Hi, we need a folding electric wheelchair for our hire fleet at airports, museums and resorts. We run the chairs ourselves and pay for every repair, so a puncture or a scraped corner mustn't cost us a chair for the day, and one with a flat battery should be moving again in two minutes. Plan on 3,000 a year. It's a middle-priced product: cost matters, downtime matters more.

Riders weigh up to 150 kg and may bring a 4 kg bag. I want at least 8 km/h, 20 km on a charge, access ramps of 8 degrees and kerbs of 40 mm, and it must hold on the ramp when the rider lets go. It has to pass a 750 mm doorway, stay under 1,200 mm long and turn right round in a 2 m corridor. Our charging points and our insurer fix 24 V and 300 W of rated drive power, and it'll be out in the rain, so IP24. Riders differ a lot: the space between the armrests should adjust by at least 50 mm and the back by at least 25 degrees, without tools, and people must be able to get on from the side. They push up hard to stand: allow 750 N down on one arm, even out at the controls, 750 N on the footrest and 550 N against the back. Attendants will also heave it up from behind with 400 N.

One attendant has to fold it without tools in under a minute, to no more than 950 x 720 x 600 mm for the shelves in our vans. Ready to drive it should weigh less than 45 kg. It must never fold under somebody by accident, or drive off with the frame unlocked.

## Design

**What the chair has to carry**

Chair, rider and bag come to 37.5 + 150 + 4 = 191.5 kg, or 1,880 N.

- Ramp of 8°: 1,880 × 0.139 = 262 N, plus about 2 % rolling resistance (38 N), makes 300 N. On two wheels of 152.5 mm radius that is 23 N m each.
- Arm: 750 N over the control pod's front screws, with the pod slid out, acts about 321 mm ahead of the arm's pivot and gives 241 N m.
- Back: 550 N at 280 mm above its hinge gives 154 N m.

**Layout: what folds, what steers, what drives**

| Choice | Taken | Alternative, and why it loses |
|---|---|---|
| Fold | Rear legs swing 90° forward under the frame | Sideways cross brace: the 305 mm wheels stay 690 apart, so it is 995 long against 950 |
| Steering | Two driven rear wheels; omni wheels in front | Swivelling 305 mm wheels at 272 from the middle sweep in to 120, through a footplate that reaches 180. Castors of 200 mm need a push of 1.33 times their load at a 40 mm kerb; 305 mm wheels need 0.92 |
| Drive | Geared motor in each hub | The same motor without gears gives 1.9 N m at its peak, against 23 |

Folding brings the wheelbase from 690 to 334 mm. That leaves 29 mm between the treads and 11 mm from rear tyre to front fender with the springs extended.

Turning about the middle of the rear axle, the farthest point of a front wheel runs at 0.89 m, or 0.90 m with the front springs fully compressed, so the chair needs 1.80 m.

**A fold that must not close under way**

The fold's pivot lies 120 mm ahead of the rear axle, so the wheels' load presses the legs against a solid stop. Even with the whole weight on the rear wheels, that is 940 N × 120 / 33 mm = 3.4 kN a side. A kerb is worse: I estimate 13.5 kN at a 50 mm step, still to be tested. The leg's head therefore has a 5.5 mm floor, 6 mm webs and a closed cell behind the stop.

Thrust pulls the other way. At peak torque a wheel pushes its leg forward with 36 / 0.1525 = 236 N, 425 mm below the pivot, or 100 N m; a quarter of the weight holds it back with only 470 N × 0.12 m = 56 N m. A push of 241 N m on an arm adds about 241 × 19 / 40 = 114 N m in the same direction, through its coupler. So a sprung pawl each side drops into a steel lock plate, open or folded. A plunger must also be pulled with one hand before the other can press the levers. A proximity switch cuts the drives once the levers leave their rest. Couplers lower the seat's front as the legs swing.

**Hub motors: torque on a ramp**

| | Per wheel |
|---|---|
| Needed at 8° | 23 N m |
| Peak: 1.9 N m × 20, less losses | 36 N m |
| Continuous | 7.8 N m |
| Brake: 2 N m × 20, against 20 needed | 40 N m |

The ratio is 48/12 × 75/15 = 20. At 3,480 rpm the wheel turns at 174 rpm, or 10 km/h. At peak torque the ring gear takes 36 N m / 46.9 mm = 768 N, shared by three planets. Their pins are held at both ends, in a carrier and a second plate. The wheel runs on a 6811 and a 6902 bearing.

Continuous torque holds only about 2°: 2 × 7.8 / 0.1525 = 102 N, less 38 N of rolling resistance. Longer ramps are short-time duty, and thermistors cut the current back. On a climb, the controller stops the chair and drops the brakes before the torque falls below the 20 N m that hold it at 8°; the rider then waits until the motors have cooled.

**Front wheels that roll sideways**

Six large and six small rollers a wheel turn on 6 mm pins held at both ends. Each wheel hangs on a sprung rocker with about 26 mm of travel. The spring gives 79,000 × 6⁴ / (8 × 31³ × 5.5) = 78 N/mm. With the weight shared equally, a wheel's 470 N becomes 930 N at the damper. After 6 mm of preload that uses about 6 of its 13 mm stroke.

**Arms, back and footplate that people lean on**

Each arm swings up out of the way for getting on from the side. Its stop sits on a spline of a 42CrMo4 stub, whose 17.8 mm neck sees 16 × 241,000 / (π × 17.8³) = 218 MPa in torsion.

The control pod slides forward by 30 mm on a 20 × 12 bar. With the pod out, the bar sees about 750 × 111 / 384 = 217 MPa at its clip hole. That is too near the yield of 6061, so this bar is 7075.

The beam then bears on the front end of the post's flange with 750 × 376 / 177 = 1,593 N. The flange stands out 24 mm there and is 8 mm thick, which gives 1,593 × 24 / 384 = 100 MPa; 6 mm would see 177, over the casting's yield of 160. At its front clamp slot the beam itself is bent by 750 × 209 − 1,593 × 10 = 141 N m. Walls of 2.5 mm would see about 157 MPa, practically the yield. Between the pad's screws they are therefore 3.5 to 4 mm thick, which gives 141,000 / 1,290 = 110 MPa.

Two pawls hold the back in notches at 8, 18, 28 and 38°. Each tooth takes 154 N m / 2 / 43 mm = 1.8 kN, or 93 MPa of shear. The handle's screws go through the plastic shell into steel plates on the back tube. The footplate's lugs stop against the front of the cross beam.

**What 3,000 chairs a year pay for**

| Pieces | Material | Process, and what it asks |
|---|---|---|
| Frame halves, brackets, knuckles, rockers, legs, arm posts and beams, footplate | Aluminium A380 | Die casting: draft, ribbed open shells; pivots reamed in jigs |
| Motor housings, carriers, hub shells and covers | Aluminium A380 | Die casting, bearing seats turned |
| Cross beams, axle channel | Aluminium 6063-T6 | Extrusion with screw ports, sawn and tapped |
| Lock plates, fold levers, back pawls, side plates | Wear steel 450 HB | Laser cutting: flat, no die |
| Cranks, couplers, hinge plates | Steel S355 | Laser cutting |
| Seat and back tubes | Steel S355 | Bending, then welding |
| Planets, ring gears | Sintered steel | Pressed with their teeth, hardened |
| Fenders; caps and back shell | PP; ASA | Injection moulding |
| Pod shells, battery bay | PA6-GF30 | Injection moulding |
| Battery case, cell holders | PC-ABS V0 | Injection moulding |
| Roller treads on their cores | Natural rubber on PA6-GF30 | Overmoulding |

Stators, rotors, brakes, bearings, dampers, tyres, cells, joystick and plungers are bought.

**Battery, leads and rain**

The pack holds 42 cells: 42 × 3.6 V × 3.35 Ah = 506 Wh. It lifts out of its bay after two sprung knobs are pulled. The drive board lies in the axle channel between two rubber bulkheads, under a sealed lid, and the brakes' bays beyond are drained. A resistor takes the braking energy when the pack is full.

Leads cross the fold on its axis, so they twist rather than stretch. Each arm's lead parts at a plug behind a leg cover.

**Building and mending it**

The front frame is screwed together first. The rear frame, with finished hub motors, is then pinned to it; basket, seat, back, suspension and arms follow.

For a puncture, the cap's three screws, reached from the wheel's inner side, and then the rim ring's twelve come out. Tyre and tube then slide off with the wheel on the chair and the gear case shut. Fenders hang on two screws each; a front one comes off after its wheel. Planet carrier and stub spider are reamed together and must be replaced as a pair.

**Check against the brief**

| Target | Verdict |
|---|---|
| 3,000 a year, middle price | Processes suit the volume; not costed |
| Under 45 kg | Met, 37.5 kg |
| Rider of 150 kg, bag of 4 kg | Sized for both, with a basket; to be tested |
| Puncture or scrape mended within the day | Tyres and fenders are separate pieces; times to be tested |
| 750 mm doorway, under 1,200 long | Met, 640 wide; 1,052 long, and about 1,170 with the back fully reclined and the front springs compressed |
| Turn in 2 m | Met, 1.80 m at most |
| 24 V, 300 W | Met, two motors of 150 W |
| 8 km/h | Met, 10 km/h by the gearing; level ground takes 38 × 0.1525 / 2 = 2.9 N m a wheel, of 7.8 continuous |
| 20 km | To be tested; 506 Wh on board |
| 8° ramp | Torque and brakes suffice. Catching a reclined rider who tips back: missed, the anti-tip wheels touch too late. Grip, time on the ramp and stability to be tested |
| 40 mm kerb | Missed from a standstill: each front wheel needs 0.92 × 470 = 432 N, a rear wheel gives 236, and gearing down to 8 km/h only 295. With a run-up, to be tested; question to the buyer: will that do? If not, motors and gears must give 432 × 0.1525 = 66 N m a wheel, against 36, and the tyres the grip for it |
| IP24 | To be tested |
| Arm spacing 50 mm, back 25° | Met without tools, 60 mm by thumb screws and 30° by the bar that lifts the back's pawls |
| Getting on from the side | Met, arms swing up by 100° |
| Loads on arm, footrest, back and handle | Arm with the pod out: by the sums 110 MPa in the beam and 100 in the post's flange, against a yield of 160. All to be tested |
| Folded 950 × 720 × 600 | Estimated 824 × 640 × 521; to be tested |
| Folding in a minute, battery in two | No tools; times to be tested |
| No accidental fold or drive | Two-handed release and drive cut-out provided; to be tested |

Weak spots that remain:

- The anti-tip wheels stand 50 mm off the floor for kerbs, so the chair leans back about 18° before they touch. That is too late to catch a reclined rider on the 8° ramp: this need is missed. They must touch sooner, yet only after more than 8° of lean, or they would lift the driven wheels at its foot. To touch at 10° and still stand 50 mm off the floor, their axle would have to lie (122.5 − 72.5 × cos 10°) / sin 10° = 294 mm behind the rear one, against 172 now. Before release it has to be worked out which angle is soon enough and how so long an arm stows, for the wheels must be stowed before folding. The drives must also stay off until they are down, by a switch that has to be placed with the new arm.
- Folded, the centre of mass lies an estimated 11 mm ahead of the rear axle. A push rocks the chair back onto rubber bumpers. Whether it rights itself from there is to be tested; if it doesn't, the bumpers must stand out further.
- Folding crumples the basket, so it has to be emptied first.

The model still has the anti-tip wheels that touch only at about 18°, and it lacks their drive cut-out.

design.py (build123d, millimetres) builds the pieces and their assembly, and ends with product, the parts list, where each made piece names the folder of its shop programs. Its other words: bodies: what moves as one, the first standing still; joins: how the copies of a body hold; joints: a tree, each at 0 in the pose drawn; stops: copies that meet at the end of a range; loops: pins that close a linkage; couples: gears, screws, belts and cables; rolls: how it runs on the floor; springs: their two ends; cables: drawn only; order: each copy with the way it comes from, and how far; show: about six seconds of the product at work; along: threaded on before the wire is fixed; slings: cloth or cord fast to two bodies; bends: pressed aside as the other moves; seat: steadied by a rider; limbs: a latch, tab or flap that bends as part of its piece; carries: the load of its use; yearly: how many are made in a year; spec: the ratings, loads, sizes and flows of such a product; drives: what moves each axis; tools: tool points with their payload; tolerances: datums, sizes and fits that matter, by piece. Part 1 of 6:

FILE: design.py
"""Folding power wheelchair with two hub motors and two omni wheels.

x runs forward from the rear axle, y to the rider's left, z up. Side pieces are drawn in the side view: their X and Y are the
chair's x and z, and their Z is the distance from its middle plane, called W in the sizes.
"""
import functools
import math
from bisect import bisect
from collections import namedtuple
from itertools import accumulate

from build123d import *


def polar(r, angle, about=(0, 0)):
    return about[0] + r * math.cos(math.radians(angle)), about[1] + r * math.sin(math.radians(angle))


def local(origin, angle, u, v=0):
    """The point that lies u along and v to the left of a line through origin."""
    return polar(v, angle + 90, polar(u, angle, origin))


def swung(point, about, angle):
    return local(about, angle, point[0] - about[0], point[1] - about[1])


def ring(r, count, start=0, about=(0, 0)):
    return [polar(r, start + 360 * k / count, about) for k in range(count)]


def eye(at, r):
    """In an outline: a round lug about a point. The other entries are corners: x, y, radius."""
    return at[0], at[1], r, "eye"


def box(x0, x1, y0, y1, r, r_end=None):
    return [(x0, y0, r), (x1, y0, r_end or r), (x1, y1, r_end or r), (x0, y1, r)]


def slot(a, b, width):
    return [eye(a, width / 2), eye(b, width / 2)]


def both_sides(half):
    """An outline from its half at y < 0, given toward +x."""
    return half + [(p[0], -p[1], *p[2:]) for p in reversed(half)]


# ================================================================ sizes
DRAFT, WALL, RIB, STOUT = 1.5, 3, 3, 4.5  # die castings; stout: walls and ribs that are twisted under load
SKIN = 2.5  # mouldings
LINK_T = 6  # steel lock plates and levers
CLIP_HOLE, CLIP_UP = 4, 4.5  # push-in cable clips: their hole, and the cable's height over it

# ---- axes
WHEEL_R, WHEELBASE, REAR_W, FRONT_W = 152.5, 690, 286, 272
REAR_AXLE, FRONT_AXLE = (0, WHEEL_R), (WHEELBASE, WHEEL_R)
FOLD, FOLD_RANGE = (120, 425), 90
ARM_PIVOT, ARM_RANGE = (206, 508), 100
BACK_PIVOT, BACK_ANGLE, RECLINES, BACK_FOLD = (150, 560), 18, (8, 18, 28, 38), 115  # folded, the back is latched down into the seat's cushion
LADDER_FOOT, LADDER_L, LADDER_ANGLE = (324, 429), 76, 43
LADDER_TOP, SEAT_TILT = polar(LADDER_L, LADDER_ANGLE, LADDER_FOOT), 4.5
ROCKER_PIVOT, ROCKER_RANGE = (570, 225), 12
DAMPER_TOP, DAMPER_L, DAMPER_ANGLE, DAMPER_W = (588, 298), 135, -50, 208
DAMPER_FOOT = polar(DAMPER_L, DAMPER_ANGLE, DAMPER_TOP)
FOOT_PIVOT, FOOT_RANGE, FOOT_TILT = (566, 178), 80, 5.5

# ---- front frame
MEMBER_W, MEMBER_HALF, MEMBER_EDGE, TONGUE_HALF = 223, 22, 12, 9
TONGUE_IN, TONGUE_OUT, MEMBER_IN = MEMBER_W - TONGUE_HALF, MEMBER_W + TONGUE_HALF, MEMBER_W - MEMBER_HALF
MEMBER = [(254, 405, 36), (492, 324, 80), (528, 268, 15), (594, 324, 15), (516, 385, 110), (241, 466, 20)]
MEMBER_PANEL = [(275, 414, 12), (420, 363, 10), (462, 365, 4), (464, 386, 4), (268, 444, 8)]
REAR_TIES, FRONT_TIES = [(274, 428), (368, 397)], [(514, 348), (548, 317)]  # screws through both halves
BEAM_WIDE, BEAM_HIGH, BEAM_PORT, BEAM_RIB = 50, 22, 16, 22  # one extrusion for both cross beams
SEAT_BEAM_ANGLE = -18.5
SEAT_BEAM = local(LADDER_FOOT, SEAT_BEAM_ANGLE, 0, -BEAM_RIB)
FOOT_BEAM = (FOOT_PIVOT[0], FOOT_PIVOT[1] - BEAM_RIB)
SEAT_PORTS = [local(SEAT_BEAM, SEAT_BEAM_ANGLE, u) for u in (-BEAM_PORT, BEAM_PORT)]
FOOT_PORTS = [local(FOOT_BEAM, 0, u) for u in (-BEAM_PORT, BEAM_PORT)]
LADDER_W, LUG_W, EYE_T, EYE_PLAY = 160.5, 30, 12, 0.5
KNUCKLE_IN = 190
KNUCKLE_HEAD = [eye(FRONT_TIES[0], 17), (536, 284, 30), (523, 240, 30), (526, 204, 8), (550, 204, 6), (550, 246, 10), (573, 256, 10), eye(DAMPER_TOP, 13.5)]
KNUCKLE_LEG = [(530, 264, 6), (528, 200, 80), (535, 141, 10), (597, 141, 10), (596, 180, 60), (594, 232, 36), (574, 262, 30), (568, 296, 5)]
FOLD_STOP = 165  # direction of the faces that carry the rider
LEG_STOP = [(103, 398), (110, 346)]  # the face of the leg that meets the bracket when folded
BRACKET = [eye(FOLD, 24), (*swung((LEG_STOP[0][0] - 0.3, LEG_STOP[0][1] + 2), FOLD, FOLD_RANGE), 6), (*swung((112.2, 329), FOLD, FOLD_RANGE), 40), (263, 406, 60), (382, 372, 10),
           (392, 413, 10), (247, 460, 24), eye(ARM_PIVOT, 26), (151, 497, 20), (143, 452, 12), (92, 454, 14), (*local(FOLD, FOLD_STOP, 39, 0.45), 2), (*local(FOLD, FOLD_STOP, 25.5, 0.45), 4)]
CLIP_ANGLE = math.degrees(math.atan2(BRACKET[8][1] - BRACKET[9][1], BRACKET[8][0] - BRACKET[9][0]))
BRACKET_CLIP = local(BRACKET[9][:2], CLIP_ANGLE, 35)  # on the rim behind the arm's pivot

# ---- front suspension and footplate
ROCKER_IN, ROCKER_OUT, FENDER_R = 215, 233, 171
ROCKER_PIN_D, ROCKER_PIN_HEAD, ROCKER_BUSH, ROCKER_HUB_D, EYE_SEAT = 20, (27, 2.5), (20, 23, 25), 29, 230
ROCKER_HUB = ROCKER_OUT - ROCKER_BUSH[2]
ROCKER = [eye(ROCKER_PIVOT, 19), eye(FRONT_AXLE, 18), eye(DAMPER_FOOT, 13.5), (652, 193, 8)]
FENDER_SCREWS = [(650, 188), (681, 167)]
FENDER_ARC, FENDER_OUT = (100, 157), 303
COIL_D, COIL_WIRE, COIL_TOP, COIL_L = 37, 6, 30, 81
FOOT_ORIGIN, FOOT_T = (597, 146), 14
FOOTPLATE = box(0, 195, -180, 180, 16, 62)
LUG_SCREWS = (12, 36)  # along the footplate

# ---- omni wheels; Z = 0 is the wheel's middle plane
ROLLERS, BIG_R, BIG_HALF, SMALL_R, SMALL_HALF = 6, 34, 41.5, 20, 29
BIG_AXIS, SMALL_AXIS = WHEEL_R - BIG_R, WHEEL_R - SMALL_R
BIG_SLEEVE, SMALL_SLEEVE, SLEEVE_D, SLEEVE_WALL = 43, 59, 9, 1.4
BIG_CORE, SMALL_CORE, CORE_DRAFT, BIG_HUB = 26.1, 13, 0.55, BIG_SLEEVE / 2 - 1  # radii of the rigid cores under the rubber
HORN_IN, HORN_OUT, YOKE_HALF, STEM_HALF, YOKE_SCREW, LUG_HALF = 30, 36.5, 8.5, 2.75, 78, 6.5
HUB_FLAT, HUB_TIP, HUB_FACE, HUB_BEARINGS = 82, 103, 22, (-24, 8)
OMNI_CAP_R, OMNI_CAP_H, OMNI_CAP_SCREWS = 71, 11, ring(52, 3, 30)

# ---- rear frame; the axle channel is drawn across (a) and along (b) the legs
LEG_ANGLE, LEG_IN, LEG_PART, LEG_OUT = 62, 213, 233, 251
CHANNEL_A, CHANNEL_B, LIP, LID_T = (-50, 34), (-32, 31), 11.5, 3
CHANNEL_PORTS = [(a, b) for a in (-44, 28) for b in (-25, 25)]
LID_SCREWS = [(a, y) for a in (-44, 28) for y in (-165, -110, 110, 165)]
DRIVE_BOARD, BOARD_RAILS, BOARD_LEVEL, BOARD_SPACER = (60, 330), (-34, 18), -24, (3.2, 6, 2.5)  # spacers keep its pins and vias clear of the rails
RAIL_LEVEL = BOARD_LEVEL - BOARD_SPACER[2]
BATTERY_PAD, MOTOR_PADS, BRAKE_PAD, POD_PAD, TAIL_PAD = 9, [(-19, 72), (-19, 90), (-19, 108), (-27, 147)], (10, 147), (-8, 147), (-30, 135)  # a and w of the plugs
INHIBIT_PAD, DUMP_PADS, DUMP_AT, DUMP_SIZE = (-30, 17), [(-31, 133), (-19, 133)], 50, (90, 30, 8)  # a and y; the braking resistor lies on the rear wall
DUMP_A = CHANNEL_A[0] + WALL + DUMP_SIZE[2] / 2
LATCH_PAD, CUT_OUT = (-13, 158), (20, 7.5, 3.5)  # a and y of the latch sensor's plug; the resistor's thermal cut-out
BOARD_SCREWS = [(a, y) for a in BOARD_RAILS for y in (-160, -50, 50, 160)]
BULKHEAD_W, BULKHEAD_T, DRAIN_W, SEAL_GAP = 170, 8, 196, 1  # the board lies sealed between two bulkheads; the brakes' bays beyond them are drained
MOTOR_WAYS, BUS_WAY, TAIL_WAY, BRAKE_WAY = [(-33, 13), (-33, 8), (-33, 3), (-33, -2)], (-41, 7), (-41, -2), (12, 0)  # where the leads pass the bulkheads
PHASE_D, HALL_D, BUS_D, TAIL_D, BRAKE_LEAD_D = 2.7, 2.7, 4.5, 2.5, 3


def channel(a, b):
    return local(REAR_AXLE, LEG_ANGLE - 90, a, b)


LEG_FOOT = [(*channel(-56.5, -37.5), 12), (*channel(40.5, -37.5), 12), (*channel(40.5, 30), 30), (93, 295, 200)]
LEG = LEG_FOOT + [(117, 364, 50), eye(FOLD, 29), (*polar(43, FOLD_STOP - 13, FOLD), 10), (50, 374, 150)]
LEG_DEEP = LEG_FOOT + [(*LEG_STOP[1], 30), (*LEG_STOP[0], 3), (91, 412, 15), (*polar(27, FOLD_STOP, FOLD), 2), (*polar(39, FOLD_STOP, FOLD), 2), (50, 374, 150)]
LOCK_SCREWS, COVER_SCREWS, ARM_PLUG = [(84, 372), (72, 338)], [channel(-20, 72), channel(-20, 134)], (-33, 132)
GUARD_ANGLE = math.degrees(math.atan2(LEG[-2][1] - LEG[-1][1], LEG[-2][0] - LEG[-1][0]))
GUARD_AT = local(LEG[-1][:2], GUARD_ANGLE, 34)
REAR_FENDER_ARC, REAR_FENDER_HALF, REAR_FENDER_SCREWS = (40, 100), 90, [polar(188, a, REAR_AXLE) for a in (66, 76)]
TIP_W, TIP_T, TIP_AXLE, TIP_R, TIP_BOLTS = 42, 8, (-172, 80), 30, [(58, 112), (80, 116)]
TIP_PIVOT, STRUT_Z, HEEL_A, TIP_ROD_D, INDEX_R, PLUNGER_LIFT = (-112, 102), (78, 106), (-46, -35), 14, 19, 5.6  # the wheels swing down and forward into the tyres' circle for folding
TIP_L, TIP_ANGLE = math.dist(TIP_PIVOT, TIP_AXLE), 180 + math.degrees(math.atan2(TIP_PIVOT[1] - TIP_AXLE[1], TIP_PIVOT[0] - TIP_AXLE[0]))
TIP_STOW = 360 - TIP_ANGLE - math.degrees(math.asin((TIP_PIVOT[1] - STRUT_Z[0] + TIP_ROD_D / 2) / TIP_L))  # until their rod meets the struts
TIP_STOP, TIP_INDEX = (TIP_PIVOT[0] + 20, STRUT_Z[1] + 4), polar(INDEX_R, TIP_ANGLE + TIP_STOW, TIP_PIVOT)
BATTERY_A, BATTERY = -14, (78, 176, 185)
CELL_PITCH, CELL_LAYERS, CELL_GROUPS, CELL_FIRST, CELL_GAP = 20, 3, 7, 27, 2.5  # 7S6P of 18650 cells
BAY_H, KNOB_B, KNOB_A = 34, 61, 14

# ---- hub motor, along W
MODULE, SUN_Z, PLANET_Z, PINION_Z, RING_Z, SHIFT, BACKLASH = 1.25, 12, 48, 15, 75, 0.3, 0.08
ORBIT, PLANET_BUSH, THRUST_WASHER, TIMING_HOLE = MODULE * (SUN_Z + PLANET_Z) / 2, (8, 10, 12), (8.1, 14, 0.5), (0, 19)
PIN_FOOT, PIN_TIP, PIN_PRESS, PIN_PLAY = 8, 7.5, 0.02, 0.04  # the planet pin's holes in carrier and spider; its play in the bush, which closes to 8 H7
RATIO, MOTOR_RPM = PLANET_Z / SUN_Z * RING_Z / PINION_Z, 3480  # 10 km/h
NECK_D, MAIN_W, CUP_W, STATOR_D, STATOR_W, CARRIER_W, GEAR_W, STEP_W, PINION_W, COVER_W, STUB_W = 55, 254, 264, 100, 272, 288.5, 294, 300.6, 307.6, 312.3, 307.5
RING_PIN_R, RING_SLOT = 53.5, (4.8, 4.2)  # the ring gear's dowels, and length and width of their slots
MOTOR_SCREWS, CARRIER_SCREWS, POSTS, RING_PINS = ring(21, 4, 45), ring(57, 3, 60), ring(38.5, 3, 60), ring(RING_PIN_R, 3)
RIM_SCREWS, FLANGE_SCREWS, CAP_SCREWS, BRAKE_SCREWS = ring(88, 6, 30), ring(92.5, 12, 15), ring(88, 3), [(0, -24), (0, 24)]
BEAD_R, FLANGE_R, RIM_HALF, TYRE_HALF, PILOT_D, RING_D = 101.5, 111, 17.5, 29, 148, 116  # tyre 57-203
REAR_CAP_R, REAR_CAP_W = 100, 320
BRAKE_D, BRAKE_L, MOTOR_LEAD, LEAD_SLOT, GUARD_HOLES = 56, 28, (18.5, 0), (8, 15), [(18.5, -9.2), (18.5, 9.2)]

# ---- fold and recline locks
LOCK_W, COUPLER_W, COUPLER_T, HINGE_PLATE_W, SIDE_PLATE_W, PAWL_W = 207, 202.7, 4, 200, 193, 193.7
LOCK_R, NOTCH, TOOTH_ANGLE, LATCH_RANGE, ANCHOR_D = 40, 6, 65, 9, 5
LATCH_PIVOT = local(FOLD, TOOTH_ANGLE, LOCK_R - NOTCH / 2, -48)
LATCH_ROD, LATCH_ANCHOR, SPRING_SPAN, PAWL_COIL = (231, 446), (213, 427), 28, 7.5
LATCH_HOOK = polar(SPRING_SPAN, 195, LATCH_ANCHOR)
CATCH, CATCH_HOLE = (208, 441), 4.5  # second catch: a plunger in the right lever stands in the bracket, and one hand must pull it before the other can press the levers
SENSOR_AT, SENSOR_ANGLE, SENSOR, SENSOR_GAP = (158.5, 467), 80, (26, 8, 7), 1.5  # the left lever covers this proximity switch before its tooth is half out
SENSOR_SEAT, SENSOR_HOLES = LOCK_W + LINK_T + SENSOR_GAP + SENSOR[2], (9, 17)
SENSOR_SCREWS = [local(SENSOR_AT, SENSOR_ANGLE, u) for u in SENSOR_HOLES]
LOCK_PIN, CRANK_PIN = polar(24, 68, FOLD), polar(40, -70, ARM_PIVOT)
SECTOR_R, SECTOR_NOTCH, PAWL_TOOTH, BACK_STOP, RELEASE_RANGE = 45, 4, 3.2, polar(24, 215, BACK_PIVOT), 10
PAWL_PIVOT, OPENING_BAR, PAWL_ANCHOR = (106, 520), (58, 508), (96, 541)
PAWL_HOOK = polar(SPRING_SPAN, 195, PAWL_ANCHOR)

# ---- seat, along u from the ladder links' top pin
TUBE_D, TUBE_WALL, SEAT_TUBE_W, SEAT_TUBE_U, SEAT_TUBE_R = 20, 1.5, 183, (-205, 152), 100
SEAT_WELD, PIVOT_BOSS_D, PAN_SCREWS = (-175, -130), 12, [(u, y) for u in (-100, 36) for y in (-SEAT_TUBE_W, SEAT_TUBE_W)]
PAN, PAN_T = box(-233, 166, -190, 190, 20, 120), 9
PAN_TOP = TUBE_D / 2 + PAN_T
SEAT_ROWS = [(u, -y, y, PAN_TOP + 1, top, 4.5, PAN_TOP + 1) for u, y, top in ((-240, 180, 79), (-135, 189, 81), (-80, 205, 81), (-10, 210, 81), (60, 208, 80), (182, 204, 75))]
SEAT_ENDS = dict(start=(18, "flat"), end=(110, "dome"))
SEAT_PANEL, TUCK_R, TUCK_DEEP = box(-190, 80, -125, 125, 20), 5, 1.5  # a tucked seam runs round the inner panel of each cushion

# ---- back, along s from its pivot, t forward
BACK_TUBE_W, BACK_TUBE_T, BACK_TUBE_S, BACK_TUBE_R, BACK_WELD = 190, -68.5, (37, 404), 100, (52, 100)
BACK_RIM, BACK_REAR, BOARD_T = -52.5, -86, 6
BACK_SHELL = both_sides([(29, -210, 16), (230, -210, 900), (434, -202, 104)])
BACK_SCREWS = [(s, y) for s in (140, 260) for y in (-BACK_TUBE_W, BACK_TUBE_W)] + [(BACK_TUBE_S[1], 0)]
BACK_ROWS = [(s, -y, y, BACK_RIM + 1, top, 4, BACK_RIM + 1) for s, y, top in ((28, 187, -20), (100, 202, -9), (190, 208, -6), (270, 206, -16), (322, 204, -23), (434, 201, -27))]
BACK_ENDS = dict(start=(18, "flat"), end=(104, "pillow"))
BACK_PANEL = box(75, 355, -145, 145, 20, 90)
HANDLE_S, HANDLE_ANGLE, HANDLE_L, HANDLE_HALF, HANDLE_BAND = 366, 32, 170, 140, 34
HANDLE_S_BOLTS, HANDLE_W = (379, 404), 123
HANDLE_BOLTS = [(s, y) for s in HANDLE_S_BOLTS for y in (-HANDLE_W, HANDLE_W)]
TAIL_ENTRY, TAIL_LEAD, TAIL_Z, TAIL_HOLE = (46, 160), (384, 113), 10, 4
PACK, PACK_SEAM, PACK_TOP, PACK_DOME, PACK_T = box(58, 364, -150, 150, 62), -160, -204, 900, 2
PACK_SCREWS = [(s, y) for s in (115, 305) for y in (-90, 90)]

# ---- arms, along u from the rear end of the beam
ARM_W, ARM_ORIGIN, ARM_TILT, ARM_SHIFT, POD_TRAVEL = 268, (140, 717), 6, 15, 30
POST_OUT, POST_IN, BOSS_OUT, CAM_W, CAM_T, STUB_D, SPIGOT_D = 290, 255, 295, 276.3, 12, 22, 28
SPLINE_MODULE, SPLINE_Z, SPLINE_NECK = 0.8, 25, (17.8, 8.5)  # it takes the 240 N m of a rider who pushes on the arm's end; the hob runs out over the neck
FLANGE_U, FLANGE_T, FLANGE_HALF, CLAMPS, ARM_LEAD = (4, 192), 8, 18, (15, 182), 48
POST = [eye(ARM_PIVOT, 24), (205, 556, 60), (203, 640, 120), (228, 695, 50), (*local(ARM_ORIGIN, ARM_TILT, 168, -18.5), 11), (*local(ARM_ORIGIN, ARM_TILT, 168, 30), 11),
        (*local(ARM_ORIGIN, ARM_TILT, 27, 30), 11), (166, 662, 90), (135, 566, 110), (160, 503, 30)]
POST_SCREWS = [(180, 625), (205, 690)]
REFLECTOR, REFLECTOR_WIDE = [(174, 603), (169, 568), (176, 540)], 12
ARM_HALF, ARM_SEAM, ARM_TOP = 25, 31, 42
BEAM_U, CONTROL_U, LAMP_U = (0, 264), (264.5, 430), (264.5, 344)
TABS = {BEAM_U: (100, 254), CONTROL_U: (298, 403), LAMP_U: (286, 316)}  # side screws that hold pad and lids
TAB_Z, BAR_START, BAR_WIDE, BAR_Z, BAR_T, BAR_CLAMPS, BAR_CLIP = 19, 196, 20, 5, 12, (203, 221), 250
SLOT_WIDE, BAR_SLOT, BED_RIBS, LEAD_WAY = 5.5, 6.5, (215, 235, 255), 10
BAR_END = {CONTROL_U: 368, LAMP_U: 297}
POD_SCREWS = {span: [(274, 0), (end - 7, -5), (end - 7, 5)] for span, end in BAR_END.items()}
STICK_U, STICK_PIVOT, STICK_TOP, STICK_RANGE = 326, 31, 102, 15
DISPLAY, KEYS, KEY_D = (352, 378, -14, 14), [(390, -8), (390, 8), (403, 0), (416, -8), (416, 8)], 7
KEY_MAT, KEY_WALL, KEY_BEAD, GRILLE = box(384.2, 422, -13.9, 13.9, 5.5, 6), 1.4, 0.4, range(380, 410, 6)  # the board presses the mat's bead against the lid, all round the keys
GROMMET_U, GROMMET_T, GROMMET_HALF = 265, 3, 13  # it shuts the control pod's rear wall round bar and lead
POD_BOARD, POD_BOARD_Z, POD_BOARD_SCREWS = (345, 423, -14, 14), 31, [(381, 0), (420, 0)]
BUS_PAD, STICK_PAD, DISPLAY_PAD = (373, -7.5), (358, 6.5), (372, 0)
LAMP_AT, USB_U = 21, 313

# ---- basket, along u from its rear wall
BASKET_AT, BASKET_ANGLE, BASKET_L, BASKET_HALF, BASKET_DEEP, BASKET_R = (132, 391), -6.6, 318, 175, 150, 20
RIM_V, RIM_T, CLOTH, RAIL_T, RAIL_STUDS, RAIL_BOLTS = (-22, 8), 2, 1, 3, (324, 352), (80, 166, 243)
RAIL_START, STRAP_T, STRAP_HALF, STRAP_EAR, STRAP_SCREW = 60, 2, 8, 21, -13  # the basket hangs between rails on the front frame and a strap on the legs
STRAP_AT = local(BASKET_AT, BASKET_ANGLE, STRAP_SCREW)
RAIL_BOSSES = [local(BASKET_AT, BASKET_ANGLE, u) for u in RAIL_STUDS]


# ================================================================ features
CUT = Mode.SUBTRACT
UP, DOWN, LEAD, STOCK = (0, 0, 1), (0, 0, -1), 0.5, 0.3  # lead-in chamfer; machining stock at the mouth of a cast seat
TIGHT, SLIP = 0.02, 0.03  # bearing housings are this much under the ring where they turn (N7), and this much over it where it must slide in
REAM_PAST = 1  # drill and reamer run this far past a reamed hole's depth
PITCH = {3: 0.5, 4: 0.7, 5: 0.8, 6: 1, 8: 1.25, 10: 1.5, 12: 1.75}  # ISO metric coarse
Bore = namedtuple("Bore", "at along d depth kind sink", defaults=("drill", 0))  # kind: drill, ream or tap; sink: diameter of the countersink


def outline(points, inset=0.0, z=0.0):
    """A closed wire of lines and tangent arcs through points, anticlockwise, moved in by inset."""
    lines = []
    for a, b in zip(points, points[1:] + points[:1]):
        ra, rb = (p[2] if len(p) > 3 else 0 for p in (a, b))
        span = Vector(b[0] - a[0], b[1] - a[1])
        way = span.normalized().rotate(Axis.Z, -math.degrees(math.asin((rb - ra) / span.length)))
        left = Vector(-way.Y, way.X)
        lines.append((Vector(a[0], a[1], z) + left * (inset - ra), way, left))
    corners = []
    for p, (p0, way0, left0), (p1, way1, left1) in zip(points, lines[-1:] + lines, lines):
        turn = math.atan2(way0.cross(way1).Z, way0.dot(way1))
        if len(p) > 3:
            r, centre = p[2] - inset, Vector(p[0], p[1], z)
            turn = turn % math.tau if r > 0 else -(-turn % math.tau)
        elif not (p[2] or inset):
            r, centre = 0, Vector(p[0], p[1], z)
        else:
            r = math.copysign(max(p[2] - inset * math.copysign(1, turn), 0.4), turn) if p[2] else 0
            centre = p0 + left0 * r + way0 * ((p1 + left1 * r - p0 - left0 * r).dot(left1) / way0.dot(left1))
        corners.append([centre - side * r for side in (left0, left0.rotate(Axis.Z, math.degrees(turn) / 2), left1)])
    edges = []
    for arc, following, (_, way, _) in zip(corners, corners[1:] + corners[:1], lines):
        assert (following[0] - arc[2]).dot(way) > 0, f"radii too large near {arc[2]}"
        if (arc[2] - arc[0]).length > 1e-6:
            edges.append(Edge.make_three_point_arc(*arc))
        edges.append(Edge.make_line(arc[2], following[0]))
    return Wire(edges)


def slab(points, z0, z1, inset=0.0, edge=0.0, draft=DRAFT):
    """The outline drawn from z0 to z1, narrowing by the draft, with the edge at z1 rounded."""
    lean = abs(z1 - z0) * math.tan(math.radians(draft))
    if not draft:
        solid = Solid.extrude(Face(outline(points, inset, z0)), (0, 0, z1 - z0))
    else:
        loft = Solid.make_loft([outline(points, inset, z0), outline(points, inset + lean, z1)], ruled=True)
        solid = Solid(loft.wrapped)
    return solid.fillet(edge, solid.edges().filter_by_position(Axis.Z, z1 - 0.01, z1 + 0.01)) if edge else solid


def plate(points, thickness, z0=0.0):
    return slab(points, z0, z0 + thickness, draft=0)


def turned(profile, at=(0, 0), angle=360):
    """A profile of (radius, z) or (radius, z, corner radius) turned about the upright through at."""
    wire = outline([(*p, 0)[:3] for p in profile]).moved(Location(Plane.XZ))
    return Solid.revolve(Face(wire), angle, Axis.Z).moved(Pos(*at))


def peg(at, d, z0, z1, draft=DRAFT):
    """A boss or core pin, d across at z0, narrowing toward z1."""
    return turned([(0, z0), (d / 2, z0), (d / 2 - abs(z1 - z0) * math.tan(math.radians(draft)), z1), (0, z1)], at)


def rod(at, d, z0, z1):
    return peg(at, d, z0, z1, 0)


def rib(a, b, z0, z1, thickness=RIB):
    return slab(slot(a, b, thickness), z0, z1, draft=1)


def truss(points, z0, z1, wall, paths, thickness, pegs=(), corner=1.8):
    """The pockets, with round corners, between ribs that run along the paths and round the pegs (centre, diameter); crossed ribs keep an open casting from twisting."""
    standing = [Face(outline(slot(a, b, thickness + 2 * corner), 0, z0)) for path in paths for a, b in zip(path, path[1:])]
    standing += [Face(Wire.make_circle(d / 2 + corner, Plane((*at, z0)))) for at, d in pegs]
    cells = [face.outer_wire() for face in Face(outline(points, wall + corner, z0)).cut(*standing).faces() if face.area > 3]
    lean = abs(z1 - z0) * math.tan(math.radians(1))
    return [Solid.make_loft([cell.offset_2d(corner), cell.offset_2d(corner - lean).moved(Pos(0, 0, z1 - z0))], ruled=True) for cell in cells]


def room(points, z0, z1, wall, edge, *standing):
    """What the core takes out of a slab that is open at z0; ribs and bosses stay standing in it."""
    core = slab(points, z0, z1 - math.copysign(wall, z1 - z0), inset=wall, edge=edge and max(edge - wall, 1))
    return (core.cut(*standing) if standing else core).solids()


def bosses(points, d, root, tip, draft=DRAFT):
    """Bosses that are d across at their tips."""
    return [peg(at, d + 2 * abs(tip - root) * math.tan(math.radians(draft)), root, tip, draft) for at in points]


def cores(points, d, mouth, end, draft=1):
    """Holes on core pins, d across at their mouths."""
    add([peg(at, d, mouth, end, draft) for at in points], mode=CUT)


def holes(points, d, z0=0, z1=LINK_T):
    add([rod(at, d, z0, z1) for at in points], mode=CUT)


def cuboid(x0, x1, y0, y1, z0, z1):
    return Solid.make_box(x1 - x0, y1 - y0, z1 - z0, Plane((x0, y0, z0)))


def arc_slot(about, start, angle, width):
    """The way of a pin from start round about, as a cutter through a plate."""
    with BuildSketch() as way:
        with BuildLine():
            track = ThreePointArc(start, swung(start, about, angle / 2), swung(start, about, angle))
        SlotArc(track, width)
    return Solid.extrude(way.face(), (0, 0, LINK_T))


def seat(d, mouth, shoulder, inside=True):
    """What the lathe takes off a cast bore or spigot, with its lead-in."""
    way, side = math.copysign(1, shoulder - mouth), 1 if inside else -1
    r, air = d / 2, d / 2 - 2 * side
    return turned([(air, mouth), (r + LEAD * side, mouth), (r, mouth + LEAD * way), (r, shoulder), (air, shoulder)])


def gear(teeth, shift, z0, z1, start=0, gap=False, module=MODULE):
    """Involute spur teeth at 20 degrees; gap: the hollow of a ring gear or a splined hub."""
    pitch, alpha = module * teeth / 2, math.radians(20)
    base, tip, root = pitch * math.cos(alpha), pitch + module * (shift + 1 + 0.25 * gap), pitch + module * (shift - 1.25 + 0.25 * gap)
    thick = module * (math.pi / 2 + 2 * shift * math.tan(alpha)) + (BACKLASH if gap else -BACKLASH)
    half = lambda r: math.degrees(thick / 2 / pitch + math.tan(alpha) - alpha - math.tan(a := math.acos(min(base / r, 1))) + a)
    foot = base if base > root + 0.3 else root
    radii = [foot + (tip - foot) * f for f in (0, 0.4, 1)]
    edges = []
    for at in (start + 360 * k / teeth for k in range(teeth)):
        for way in (-1, 1):
            edges.append(Edge.make_three_point_arc(*(polar(r, at + way * half(r)) for r in radii)))
            if root < foot:
                edges.append(Edge.make_line(polar(root, at + way * half(base)), polar(base, at + way * half(base))))
        edges += [Edge.make_line(polar(tip, at - half(tip)), polar(tip, at + half(tip))), Edge.make_line(polar(root, at + half(root)), polar(root, at + 360 / teeth - half(root)))]
    return Solid.extrude(Face(Wire(edges)).moved(Pos(0, 0, z0)), (0, 0, z1 - z0))


def bore_shape(h):
    """What drill, reamer and tap take away; a thread is drawn at its major diameter."""
    r, lead = h.d / 2, max(h.sink - h.d, 0) / 2
    drill, full = r - PITCH[h.d] / 2 if h.kind == "tap" else r, h.depth + REAM_PAST * (h.kind == "ream")
    end = full + (2.5 * PITCH[h.d] if h.kind == "tap" else 0)
    profile = [(0, 0), (r + lead, 0), *[(r, lead)] * (lead > 0), (r, full), *[(drill, full), (drill, end)] * (end > full), (0, end + 0.6 * drill)]
    return turned(profile).moved(Location(Plane(h.at, z_dir=h.along)))


def drill(bores):
    add([bore_shape(h) for h in bores], mode=CUT)


def machined(blank, bores=(), seats=()):
    """A blank with its turned seats and its drilled, reamed and tapped holes."""
    with BuildPart() as piece:
        add(blank)
        if seats:
            add([seat(*s) for s in seats], mode=CUT)
        if bores:
            drill(bores)
    return piece.part


def handed(part, left):
    """Side pieces are drawn for the right side, with +Z outward; the left one is its mirror image."""
    return part.mirror(Plane.XY) if left else part


def section(x, y0, y1, z0, z1, n, mid, slope, side):
    """The outline across X at x: y0 to y1 wide at height mid, z0 to z1 high. n: 2 an ellipse, 3 full, 6 nearly square; (above, below) if they differ. Both halves lean in from mid by slope, the draft."""
    y, half, edges = (y0 + y1) / 2, (y1 - y0) / 2, []
    for high, power in zip((z1 - mid, z0 - mid), n if isinstance(n, tuple) else (n, n)):
        if abs(high) < 1e-6:
            edges.append(Edge.make_line((x, y1, mid), (x, y0, mid)))
            continue
        lean = min(slope * abs(high), 0.6 * half)
        turns = [k * math.pi / 400 for k in range(401)]
        rise = [abs(math.sin(t)) ** (2 / power) if 0 < k < 400 else 0 for k, t in enumerate(turns)]
        fine = [Vector(x, y + (half - lean * r) * math.copysign(abs(math.cos(t)) ** (2 / power), math.cos(t)), mid + high * r) for t, r in zip(turns, rise)]
        run = [0, *accumulate((b - a).length for a, b in zip(fine, fine[1:]))]
        spots = [(bisect(run, s := run[-1] * k / 12) - 1, s) for k in range(1, 12)]
        points = [fine[0], *(fine[i] + (fine[i + 1] - fine[i]) * ((s - run[i]) / (run[i + 1] - run[i])) for i, s in spots), fine[-1]]
        ways = [Vector(0, -lean, way * high).normalized() * (run[-1] / 12) for way in (1, -1)]
        edges.append(Edge.make_spline(points, ways, parameters=list(range(13)), scale=False))
    return Wire([edges[side < 0], Edge.make_line((x, y0, mid), (x, y1, mid))] if side else edges)


def rounded(s, depth, how):
    """Rows that close the end s over depth: a "dome", a squarer "pillow", a barrel about "y" or "z" (which narrows at its tip, for draft), or "flat" with an edge of that radius."""
    x, y0, y1, z0, z1, n, mid = s
    y, out = (y0 + y1) / 2, []
    for f in (0.12, 0.2, 0.3, 0.4, 0.5, 0.6, 0.7, 0.8, 0.87, 0.93, 0.97, 0.99, 1):
        fy, fz = {"dome": (f, f), "y": (1, f), "z": (f, 1 - (1 - f) ** 4 * 1.3), "flat": (1, 1), "pillow": (f ** 0.45, f)}[how]
        edge = abs(depth) * (1 - f) * (how == "flat")
        out.append((x + depth * (1 - math.sqrt(1 - f * f)), y + (y0 - y) * fy + edge, y + (y1 - y) * fy - edge, mid + (z0 - mid) * fz + edge, mid + (z1 - mid) * fz - edge, n, mid))
    return out


def even(rows):
    """Rows at even steps, on curves that pass through the given ones and never overshoot them: a loft through uneven sections bulges."""
    flat = [(*r[:5], *(r[5] if isinstance(r[5], tuple) else (r[5], r[5])), r[6]) for r in rows]
    steps = [math.hypot(b[0] - a[0], max(abs(v - u) for u, v in zip(a[1:5], b[1:5]))) for a, b in zip(flat, flat[1:])]
    rates = [[(v - u) / h for u, v in zip(a, b)] for a, b, h in zip(flat, flat[1:], steps)]
    slopes = [rates[0], *([2 * p * q / (p + q) if p * q > 0 else 0 for p, q in zip(a, b)] for a, b in zip(rates, rates[1:])), rates[-1]]
    out, count = [], min(max(round(sum(steps) / 15), 20), 40)
    for i in range(count):
        s, k = i * sum(steps) / (count - 1), 0
        while k < len(steps) - 1 and s > steps[k]:
            s, k = s - steps[k], k + 1
        t, h = s / steps[k], steps[k]
        r = [(1 + 2 * t) * (1 - t) ** 2 * a + t * (1 - t) ** 2 * h * p + t * t * (3 - 2 * t) * b + t * t * (t - 1) * h * q for a, b, p, q in zip(flat[k], flat[k + 1], slopes[k], slopes[k + 1])]
        out.append((*r[:5], (r[5], r[6]), r[7]))
    return out


def laid(rows, wall, start, end, past):
    rows = [(*r[:5], r[5] if len(r) > 5 else 2.5, r[6] if len(r) > 6 else (r[3] + r[4]) / 2) for r in rows]
    if wall:
        slope = lambda k, i: (rows[min(k + 1, len(rows) - 1)][i] - rows[max(k - 1, 0)][i]) / (rows[min(k + 1, len(rows) - 1)][0] - rows[max(k - 1, 0)][0])
        rows = [(r[0], *(r[i] + wall * math.hypot(1, slope(k, i)) * (1 if i % 2 else -1) for i in range(1, 5)), *r[5:]) for k, r in enumerate(rows)]
    for way, how in ((1, start), (-1, end)):
        first, rest = (rows[0], rows[1:]) if way > 0 else (rows[-1], rows[-2::-1])
        first = (first[0] + way * (wall if how else -past * bool(wall)), *first[1:])
        rows = ((rounded(first, way * max(how[0] - wall, 1), how[1]) if how else [first]) + rest)[::way]
    return even(rows)


def body(rows, wall=0.0, start=None, end=None, side=0, past=1.0, draft=1.5, at=Plane.XY):
    """A smooth solid along X through rows (x, y0, y1, z0, z1, n, mid); n and mid may be left off; mid = z0 (a flat bottom) is for solid bodies with square or dome ends only.
    start, end: (depth, "dome", "y", "z" or "flat") closes that end inside the first or last x, round or with an edge radius, and the next row lies further in than depth; None cuts it square and leaves it open.
    With wall: the room inside, which runs past an open end. side: 1 or -1 gives only what lies above or below mid; a room then reaches 1 past it, so that a half shell is the one less the other. at: where X, Y and Z lie."""
    rows = [(*r[:6], r[6] - side * bool(wall)) for r in laid(rows, wall, start, end, past)]
    near = [(rows[max(k - 1, 0)], rows[min(k + 1, len(rows) - 1)]) for k in range(len(rows))]
    steep = [min(math.hypot(1, max(abs(b[1] - a[1]), abs(b[2] - a[2])) / (b[0] - a[0])), 4) for a, b in near]
    return Solid.make_loft([at * section(*r, math.tan(math.radians(draft)) * s, side) for r, s in zip(rows, steep)])


# ================================================================ front frame
def member_notches(way):
    """Where the tongues of bracket and knuckle pass through the rim."""
    return [slab(shape, MEMBER_W, MEMBER_W + way * (TONGUE_HALF + 0.3), inset=-0.7) for shape in (BRACKET, KNUCKLE_HEAD, box(235, 263.5, 395, 465, 1))]


@functools.cache
def member_outer_casting():
    face, ties = MEMBER_W + MEMBER_HALF, REAR_TIES + FRONT_TIES
    with BuildPart() as half:
        add(slab(MEMBER, MEMBER_W, face, edge=MEMBER_EDGE))
        add(room(MEMBER, MEMBER_W, face, WALL, MEMBER_EDGE, rib((395, 352), (440, 412), face, TONGUE_OUT + 1), rib((440, 412), (482, 322), face, TONGUE_OUT + 1)), mode=CUT)
        add(member_notches(1), mode=CUT)
        add(bosses(ties, 16.5, face - 2, TONGUE_OUT) + bosses(ties, 12.5, TONGUE_OUT + 1, MEMBER_W))
        cores(ties, 6.4, MEMBER_W, face - WALL)
        add(slab(MEMBER_PANEL, face, face - 0.8, draft=40), mode=CUT)
    return half.part


MEMBER_OUTER_BORES = [Bore((*at, MEMBER_W), UP, 8, 13.5, "tap", 8.6) for at in REAR_TIES + FRONT_TIES]


def make_member_outer(left=False):
    return handed(machined(member_outer_casting(), MEMBER_OUTER_BORES), left)


TIE_SEAT, RAIL_W = MEMBER_IN + 8.5, BASKET_HALF + CLOTH


@functools.cache
def member_inner_casting():
    ties = REAR_TIES + FRONT_TIES
    with BuildPart() as half:
        add(slab(MEMBER, MEMBER_W, MEMBER_IN, edge=MEMBER_EDGE))
        add(room(MEMBER, MEMBER_W, MEMBER_IN, WALL, MEMBER_EDGE, rib((395, 352), (440, 412), MEMBER_IN, TONGUE_IN - 1)), mode=CUT)
        add(member_notches(-1), mode=CUT)
        add(bosses(ties, 20, MEMBER_IN + 2, TONGUE_IN) + bosses(SEAT_PORTS, 17, MEMBER_IN + 2, TONGUE_IN) + bosses(RAIL_BOSSES, 10.5, MEMBER_IN + 2, RAIL_W + RAIL_T))
        cores(ties, 14.5, MEMBER_IN, TIE_SEAT)
        cores(ties + SEAT_PORTS, 9.2, TONGUE_IN, MEMBER_IN)
        cores(RAIL_BOSSES, 3.9, RAIL_W + RAIL_T, RAIL_W + RAIL_T + 10)
        cores(RAIL_BOSSES, 6.4, MEMBER_IN + WALL + 0.5, RAIL_W + RAIL_T + 10)
    return half.part


MEMBER_INNER_BORES = [Bore((*at, RAIL_W + RAIL_T), UP, 5, 12, "tap", 5.6) for at in RAIL_BOSSES]


def make_member_inner(left=False):
    return handed(machined(member_inner_casting(), MEMBER_INNER_BORES), left)


LOCK_FACE = LOCK_W + LINK_T + 0.3  # the bracket's bosses stand this far in
BRACKET_WALL = 6  # it takes the bending moment of the whole frame
BRACKET_WEBS = [[(90, 440), FOLD, (114, 451)], [FOLD, (147, 457), LATCH_PIVOT, (152, 410)], [(171, 511), LATCH_PIVOT, ARM_PIVOT, (222, 455), CATCH, LATCH_ANCHOR], [(200, 412), LATCH_PIVOT, CATCH],
                [(222, 455), (248, 409), REAR_TIES[0], (252, 459), (237, 429)], [(222, 455), (241, 469)], [(212, 496), (198, 440)], [(280, 403), REAR_TIES[0], (281, 447)], REAR_TIES]


@functools.cache
def bracket_casting():
    with BuildPart() as bracket:
        add(slab(BRACKET, TONGUE_IN, TONGUE_OUT, edge=1.5))
        pegs = [(FOLD, 28), (ARM_PIVOT, 33.6), (LATCH_PIVOT, 16), (LATCH_ANCHOR, 11), (REAR_TIES[0], 23), (REAR_TIES[1], 21), *[(at, 16.5) for at in SEAT_PORTS], (CATCH, 9.5)]
        add(truss(BRACKET, TONGUE_IN, TONGUE_OUT - BRACKET_WALL, BRACKET_WALL, BRACKET_WEBS, STOUT + 0.5, pegs, 1.4), mode=CUT)
        add(slab(slot(LATCH_ROD, swung(LATCH_ROD, LATCH_PIVOT, -LATCH_RANGE), 12.5), TONGUE_IN, TONGUE_IN + 3), mode=CUT)  # the way of the latch rod's screw
        add([peg(at, d - 0.6, TONGUE_IN, LOCK_FACE) for at, d in pegs[:3]])
        add(slab(slot(*SENSOR_SCREWS, SENSOR[1]), TONGUE_OUT - BRACKET_WALL + 1, SENSOR_SEAT))
        for points, d in (([FOLD], 17.6), ([ARM_PIVOT], 24.6), (REAR_TIES, 14), (SEAT_PORTS, 9.4)):
            cores(points, d, LOCK_FACE, TONGUE_OUT)
        cores([LATCH_PIVOT], 6.4, LOCK_FACE, TONGUE_OUT - WALL)
        cores([LATCH_ANCHOR], 4.4, TONGUE_IN, TONGUE_OUT - WALL)
        cores([CATCH], CATCH_HOLE - 0.5, TONGUE_IN, TONGUE_OUT - BRACKET_WALL)
    return bracket.part


BRACKET_BORES = [Bore((*FOLD, LOCK_FACE), UP, 18, 20, "ream", 19), Bore((*ARM_PIVOT, LOCK_FACE), UP, 25, 20, "ream", 26),
                 Bore((*LATCH_PIVOT, LOCK_FACE), UP, 8, 12, "tap"), Bore((*LATCH_ANCHOR, TONGUE_IN), UP, ANCHOR_D, 8, "ream"), Bore((*BRACKET_CLIP, MEMBER_W), (*polar(1, CLIP_ANGLE - 90), 0), CLIP_HOLE, 7)]
RIGHT_BRACKET_BORES = BRACKET_BORES + [Bore((*CATCH, TONGUE_IN), UP, CATCH_HOLE, 6, sink=CATCH_HOLE + 0.5)]
LEFT_BRACKET_BORES = BRACKET_BORES + [Bore((*at, SENSOR_SEAT), UP, 3, 6, "tap") for at in SENSOR_SCREWS]


def make_bracket(left=False):
    return handed(machined(bracket_casting(), LEFT_BRACKET_BORES if left else RIGHT_BRACKET_BORES), left)


ROCKER_SEAT, PORT_SEAT = ROCKER_HUB - 0.2, KNUCKLE_IN + 6
KNUCKLE_WEBS = [(522, 225), (566, 138), (548, 282)]  # from the rocker's boss to the rim


@functools.cache
def knuckle_casting():
    with BuildPart() as knuckle:
        add(slab(KNUCKLE_HEAD, TONGUE_IN, TONGUE_OUT))
        add(slab(KNUCKLE_LEG, TONGUE_IN, KNUCKLE_IN, edge=4))
        add([slab(KNUCKLE_HEAD, TONGUE_OUT, EYE_SEAT, inset=3.2), *truss(KNUCKLE_HEAD, EYE_SEAT, TONGUE_IN + 3.5, 3.6, [], 0, [(DAMPER_TOP, 18)], 1.5)], mode=CUT)
        add(room(KNUCKLE_LEG, TONGUE_OUT, KNUCKLE_IN, 3.4, 0, *[rib(ROCKER_PIVOT, at, KNUCKLE_IN, TONGUE_IN - 1, 3.6) for at in KNUCKLE_WEBS]), mode=CUT)
        add(peg(ROCKER_PIVOT, ROCKER_HUB_D + 2.4, TONGUE_IN, ROCKER_SEAT), mode=CUT)
        add(bosses(FRONT_TIES, 20.5, TONGUE_IN + 2, TONGUE_OUT))
        add(bosses([ROCKER_PIVOT], ROCKER_HUB_D, KNUCKLE_IN + 2, ROCKER_SEAT) + bosses(FOOT_PORTS, 15, KNUCKLE_IN + 2, PORT_SEAT))
        cores(FRONT_TIES, 13.8, TONGUE_OUT, TONGUE_IN)
        cores([DAMPER_TOP], 9.6, EYE_SEAT, TONGUE_IN)
        cores([ROCKER_PIVOT], ROCKER_PIN_D - 0.4, ROCKER_SEAT, KNUCKLE_IN)
        cores(FOOT_PORTS, 9, PORT_SEAT, KNUCKLE_IN)
    return knuckle.part


KNUCKLE_BORES = [Bore((*DAMPER_TOP, EYE_SEAT), DOWN, 10, 17, "ream", 10.6), Bore((*ROCKER_PIVOT, ROCKER_SEAT), DOWN, ROCKER_PIN_D, 19, "ream", ROCKER_PIN_D + 1)]


def make_knuckle(left=False):
    return handed(machined(knuckle_casting(), KNUCKLE_BORES), left)


@functools.cache
def beam_section():
    """Two screw ports, and a rib whose port carries the pivots."""
    x, y = BEAM_WIDE / 2, BEAM_HIGH / 2
    with BuildSketch() as shape:
        add(Face(outline([(-x, -y, 6), (x, -y, 6), (x, y, 6), (7, y, 2), eye((0, BEAM_RIB), 7), (-7, y, 2), (-x, y, 6)])))
        add(Face(outline(both_sides([(-8.5, -9.5, 2), (8.5, -9.5, 2)])).rotate(Axis.Z, 90)), mode=CUT)
        with Locations((-BEAM_PORT, 0), (BEAM_PORT, 0), (0, BEAM_RIB)):
            Circle(3.4, mode=CUT)
    return shape.face()

def beam_bores(half, rib_half, through=False):
    """through: the rib is reamed for one pin that carries both pivots."""
    ports = [((-BEAM_PORT, 0), half), ((BEAM_PORT, 0), half)] + [((0, BEAM_RIB), rib_half)] * (not through)
    return [Bore((*at, way * w), (0, 0, -way), 8, 22, "tap") for way in (1, -1) for at, w in ports] + [Bore((0, BEAM_RIB, rib_half), DOWN, 10, 2 * rib_half + 1, "ream")] * through


def cross_beam(half, rib_half, through=False):
    with BuildPart() as beam:
        extrude(beam_section(), half, both=True)
        add([cuboid(-20, 20, BEAM_HIGH / 2, 40, z0, z1) for z0, z1 in ((rib_half, half), (-half, -rib_half))], mode=CUT)
        drill(beam_bores(half, rib_half, through))
    return beam.part


def make_seat_beam():
    return cross_beam(MEMBER_IN, LADDER_W)


def make_foot_beam():
    return cross_beam(KNUCKLE_IN, LUG_W, through=True)


# ================================================================ footplate
FOOT_SCREWS = [(u, way * (LUG_W + (EYE_PLAY + EYE_T) / 2)) for u in LUG_SCREWS for way in (1, -1)]
FOOT_SCREW_SEAT = -6


def make_footplate():
    """Its tread is at Z = 0; ribs and rim hang under it."""
    with BuildPart() as foot:
        add(slab(FOOTPLATE, -FOOT_T, 0, edge=5))
        lug, y = FOOT_SCREWS[2]
        webs = [[(u, -182), (u, 182)] for u in (lug, 125)] + [[(u, way * w) for u, w in path] for way in (1, -1) for path in (
            [(-2, y), (lug, y), (125, 120), (198, 120)], [(125, 120), (lug, 150)], [(-2, 100), (lug, y), (198, y)], [(lug, y), (125, -y)])]
        add(truss(FOOTPLATE, -FOOT_T, -WALL, WALL + 0.5, webs, STOUT, [(at, 20) for at in FOOT_SCREWS]), mode=CUT)
        cores(FOOT_SCREWS, 11.5, -FOOT_T, FOOT_SCREW_SEAT)
        cores(FOOT_SCREWS, 6.8, FOOT_SCREW_SEAT, 0)
        add([slab(slot((u, -y), (u, y), 7), 0, -1, draft=30) for u, y in ((72, 155), (90, 155), (108, 155), (142, 150), (160, 140), (178, 115))], mode=CUT)  # anti-slip grooves
    return foot.part


@functools.cache
def foot_lug_blank():
    front, top = FOOT_BEAM[0] + BEAM_WIDE / 2, FOOT_BEAM[1] + BEAM_HIGH / 2
    horn = swung((FOOT_PIVOT[0] - 16, top + 4), FOOT_PIVOT, -FOOT_RANGE)  # lies on the beam when the plate is up
    shape = [(*local(FOOT_ORIGIN, FOOT_TILT, (front - FOOT_ORIGIN[0]) / math.cos(math.radians(FOOT_TILT))), 1), (*local(FOOT_ORIGIN, FOOT_TILT, 46), 1), (634, 180, 30), (596, 204, 40), eye(horn, 4), eye(FOOT_PIVOT, 10), (front, top + 1.5, 5)]
    with BuildPart() as lug:
        add(plate(shape, EYE_T))
        add(plate(slot((600, 184), (614, 176), 13), EYE_T), mode=CUT)
    return lug.part


FOOT_LUG_BORES = [Bore((*FOOT_PIVOT, EYE_T), DOWN, 10, 13, "ream")] + [Bore((*local(FOOT_ORIGIN, FOOT_TILT, u), EYE_T / 2), (*polar(1, 90 + FOOT_TILT), 0), 6, 12, "tap") for u in LUG_SCREWS]


def make_foot_lug():
    return machined(foot_lug_blank(), FOOT_LUG_BORES)


# ================================================================ front suspension
AXLE_SEAT, DAMPER_SEAT = FRONT_W + HUB_BEARINGS[0], TONGUE_IN
ROCKER_WEBS = [[ROCKER_PIVOT, (607, 221), (616, 180), FENDER_SCREWS[0]], [(641, 197), (652, 159), DAMPER_FOOT, FRONT_AXLE, (641, 197), (587, 197), (584, 233)]]


@functools.cache
def rocker_casting():
    with BuildPart() as rocker:
        add(slab(ROCKER, ROCKER_IN, ROCKER_OUT, edge=1.5))
        pegs = [(ROCKER_PIVOT, ROCKER_HUB_D + 1), (FRONT_AXLE, 21.5), (DAMPER_FOOT, 20), *[(at, 9.5) for at in FENDER_SCREWS]]
        add(truss(ROCKER, ROCKER_IN, ROCKER_OUT - STOUT, WALL + 0.2, ROCKER_WEBS, STOUT, pegs, 1.6), mode=CUT)
        add(bosses([FRONT_AXLE], 20, ROCKER_OUT, AXLE_SEAT, 3) + bosses([ROCKER_PIVOT], ROCKER_HUB_D, ROCKER_IN, ROCKER_HUB) + bosses([DAMPER_FOOT], 18, ROCKER_IN, DAMPER_SEAT))
        cores([ROCKER_PIVOT], ROCKER_BUSH[1] - 0.4, ROCKER_HUB, ROCKER_OUT)
        cores([FRONT_AXLE], 14.6, ROCKER_IN, AXLE_SEAT)
        cores([DAMPER_FOOT], 9.6, DAMPER_SEAT, EYE_SEAT)
        cores([DAMPER_FOOT], 15, ROCKER_OUT, EYE_SEAT)
        cores(FENDER_SCREWS, 4, ROCKER_OUT, ROCKER_OUT - 13, 0.5)
    return rocker.part


ROCKER_BORES = [Bore((*ROCKER_PIVOT, ROCKER_HUB), UP, ROCKER_BUSH[1], ROCKER_BUSH[2] + 1, "ream", ROCKER_BUSH[1] + 1), Bore((*FRONT_AXLE, ROCKER_IN), UP, 15, 34, "ream"), Bore((*DAMPER_FOOT, DAMPER_SEAT), UP, 10, 17, "ream")] + [
    Bore((*at, ROCKER_OUT), DOWN, 5, 11, "tap") for at in FENDER_SCREWS]


def make_rocker(left=False):
    return handed(machined(rocker_casting(), ROCKER_BORES), left)


ROCKER_PIN_R, ROCKER_PIN_END = ROCKER_PIN_D / 2 - 0.015, ROCKER_OUT + 0.3
ROCKER_PIN_PROFILE = [(ROCKER_PIN_R - LEAD, KNUCKLE_IN), (ROCKER_PIN_R, KNUCKLE_IN + LEAD), (ROCKER_PIN_R, ROCKER_PIN_END), (ROCKER_PIN_HEAD[0] / 2, ROCKER_PIN_END), (ROCKER_PIN_HEAD[0] / 2, ROCKER_PIN_END + ROCKER_PIN_HEAD[1])]
ROCKER_PIN_BORES = [Bore((0, 0, KNUCKLE_IN), UP, 6, 13, "tap")]


def make_rocker_pin():
    """It stands through the knuckle's boss, which takes the wheel's overhang; its screw only keeps it in."""
    return machined(turned([(0, KNUCKLE_IN), *ROCKER_PIN_PROFILE, (0, ROCKER_PIN_PROFILE[-1][1])]), ROCKER_PIN_BORES)


def fender_arc(band, arc, about, foot):
    """The band turned through the arc; its ends lean in from the height foot."""
    start, end = arc
    solid = turned(band, angle=end - start).moved(Pos(*about) * Rot(0, 0, start))
    for angle in (start - 90, end + 90):
        solid = solid.split(Plane((*about, foot), z_dir=(*polar(1, angle), 0.07)), Keep.BOTTOM)
    return solid


def front_fender_band(parting):
    """The fender's section, or the room above its mould's parting."""
    r, low = FENDER_R, ROCKER_OUT
    if parting:
        return [(0, low + 0.1), (r - 2.1, low + 0.1, 8.9), (r - 0.15, FENDER_OUT - 1), (2 * r, FENDER_OUT - 1), (2 * r, 400), (0, 400)]
    return [(100, low), (r - 2, low, 9), (r, FENDER_OUT, 1), (r - SKIN, FENDER_OUT, 1), (r - 2 - SKIN, low + SKIN, 6.5), (100, low + SKIN)]


def make_front_fender(left=False):
    start, end = FENDER_ARC
    shield = [(*polar(160, start, FRONT_AXLE), 2), (*polar(161, (start + end) / 2, FRONT_AXLE), 2), (*polar(160, end, FRONT_AXLE), 2), (*polar(40, 250, FRONT_AXLE), 30), (*polar(62, 0, FRONT_AXLE), 26)]
    with BuildPart() as fender:
        add(fender_arc(front_fender_band(False), FENDER_ARC, FRONT_AXLE, ROCKER_OUT))
        add(plate(shield, SKIN, ROCKER_OUT))
        for points, d in (([FRONT_AXLE], 23), ([ROCKER_PIVOT], ROCKER_PIN_HEAD[0] + 2), (FENDER_SCREWS, 5.5)):
            holes(points, d, ROCKER_OUT, ROCKER_OUT + SKIN)
    return handed(fender.part, left)


DAMPER_STROKE = DAMPER_L - math.dist(DAMPER_TOP, swung(DAMPER_FOOT, ROCKER_PIVOT, ROCKER_RANGE))
CYLINDER_END, COLLAR_T, COLLAR_THREAD, COLLAR_PITCH = 80, 7, 24, 1.5


def damper_eye(z):
    with BuildPart() as lug:
        with Locations(Plane.XZ * Pos(0, z)):
            Cylinder(9.5, EYE_T - 0.4)
            Cylinder(5, EYE_T, mode=CUT)
    return lug.part


def make_damper_body():
    with BuildPart() as damper:
        add(turned([(0, 7), (5, 7), (5, 14), (COLLAR_THREAD / 2, COIL_TOP - 10), (COLLAR_THREAD / 2, COIL_TOP + 12), (10, COIL_TOP + 14), (10, CYLINDER_END), (4.05, CYLINDER_END),
                    (4.05, CYLINDER_END - 8), (7.55, CYLINDER_END - 8), (7.55, CYLINDER_END - 18 - DAMPER_STROKE), (0, CYLINDER_END - 18 - DAMPER_STROKE)]))
        add(damper_eye(0))
    return damper.part


def make_damper_rod():
    ledge = COIL_TOP + COIL_L
    with BuildPart() as piston:
        add(turned([(0, CYLINDER_END - 18), (7.5, CYLINDER_END - 18), (7.5, CYLINDER_END - 8), (4, CYLINDER_END - 8), (4, ledge - 2), (12, ledge - 2), (12, ledge), (19, ledge), (19, ledge + 3), (5, ledge + 10), (5, DAMPER_L - 7), (0, DAMPER_L - 7)]))
        add(damper_eye(DAMPER_L))
    return piston.part


COLLAR_D = 38


def make_preload_collar():
    return spacer(COLLAR_D, COLLAR_THREAD, COLLAR_T)


def coil(outer, wire, length):
    with BuildPart() as spring:
        add(rod((0, 0), outer, 0, length))
        holes([(0, 0)], outer - 2 * wire, 0, length)
    return spring.part


def make_coil_spring():
    return coil(COIL_D, COIL_WIRE, COIL_L)


# ================================================================ omni wheels
def core_lean(length):
    return length * math.tan(math.radians(CORE_DRAFT))


def roller(axis, half, ribs, core):
    """A ribbed tread about Z whose crest follows the wheel's circle; core: the radius of what it is moulded on."""
    crest = lambda z: math.sqrt(WHEEL_R ** 2 - z * z) - axis
    pitch, profile = 2 * half / ribs, []
    for k in range(ribs):
        low, high = -half + k * pitch + 1.5 * (k > 0), -half + (k + 1) * pitch - 1.5 * (k < ribs - 1)
        first, last = (1 if inner else 0.4 for inner in (k > 0, k < ribs - 1))
        profile += [(crest(low) - first, low), (crest(low + first), low + first), (crest(high - last), high - last), (crest(high) - last, high)]
        if k < ribs - 1:
            profile += [(crest(high + 1.5) - 3.5, high + 1), (crest(high + 1.5) - 3.5, high + 2)]
    with BuildPart() as barrel:
        add(turned(profile + [(core - core_lean(half), half), (core, 0), (core - core_lean(half), -half)]))
    return barrel.part


def make_large_roller():
    return roller(BIG_AXIS, BIG_HALF, 9, BIG_CORE)


def make_small_roller():
    return roller(SMALL_AXIS, SMALL_HALF, 6, SMALL_CORE)


def roller_core(r, half, hub, wall):
    """A drum that carries the tread out to its lips, on a web, six ribs and a hub that ends at hub."""
    lip, bore, web = r - core_lean(half), SLEEVE_D / 2, wall / 2
    end = [(lip, half), (lip - wall, half), (lip - wall - core_lean(half), web), (bore + 2 + core_lean(hub), web), (bore + 2, hub), (bore, hub)]
    with BuildPart() as core:
        add(turned([(r, 0), *end, *[(x, -z) for x, z in reversed(end)]]))
        add([slab(slot(polar(bore + 1.5, a), polar(lip - wall, a), 0.8 * wall), 0, way * (hub - 1.5), draft=CORE_DRAFT) for a in range(0, 360, 60) for way in (1, -1)])
    return core.part


def make_large_roller_core():
    """Its cupped ends take the yokes and the ends of the small rollers."""
    return roller_core(BIG_CORE, BIG_HALF, BIG_HUB, SKIN)
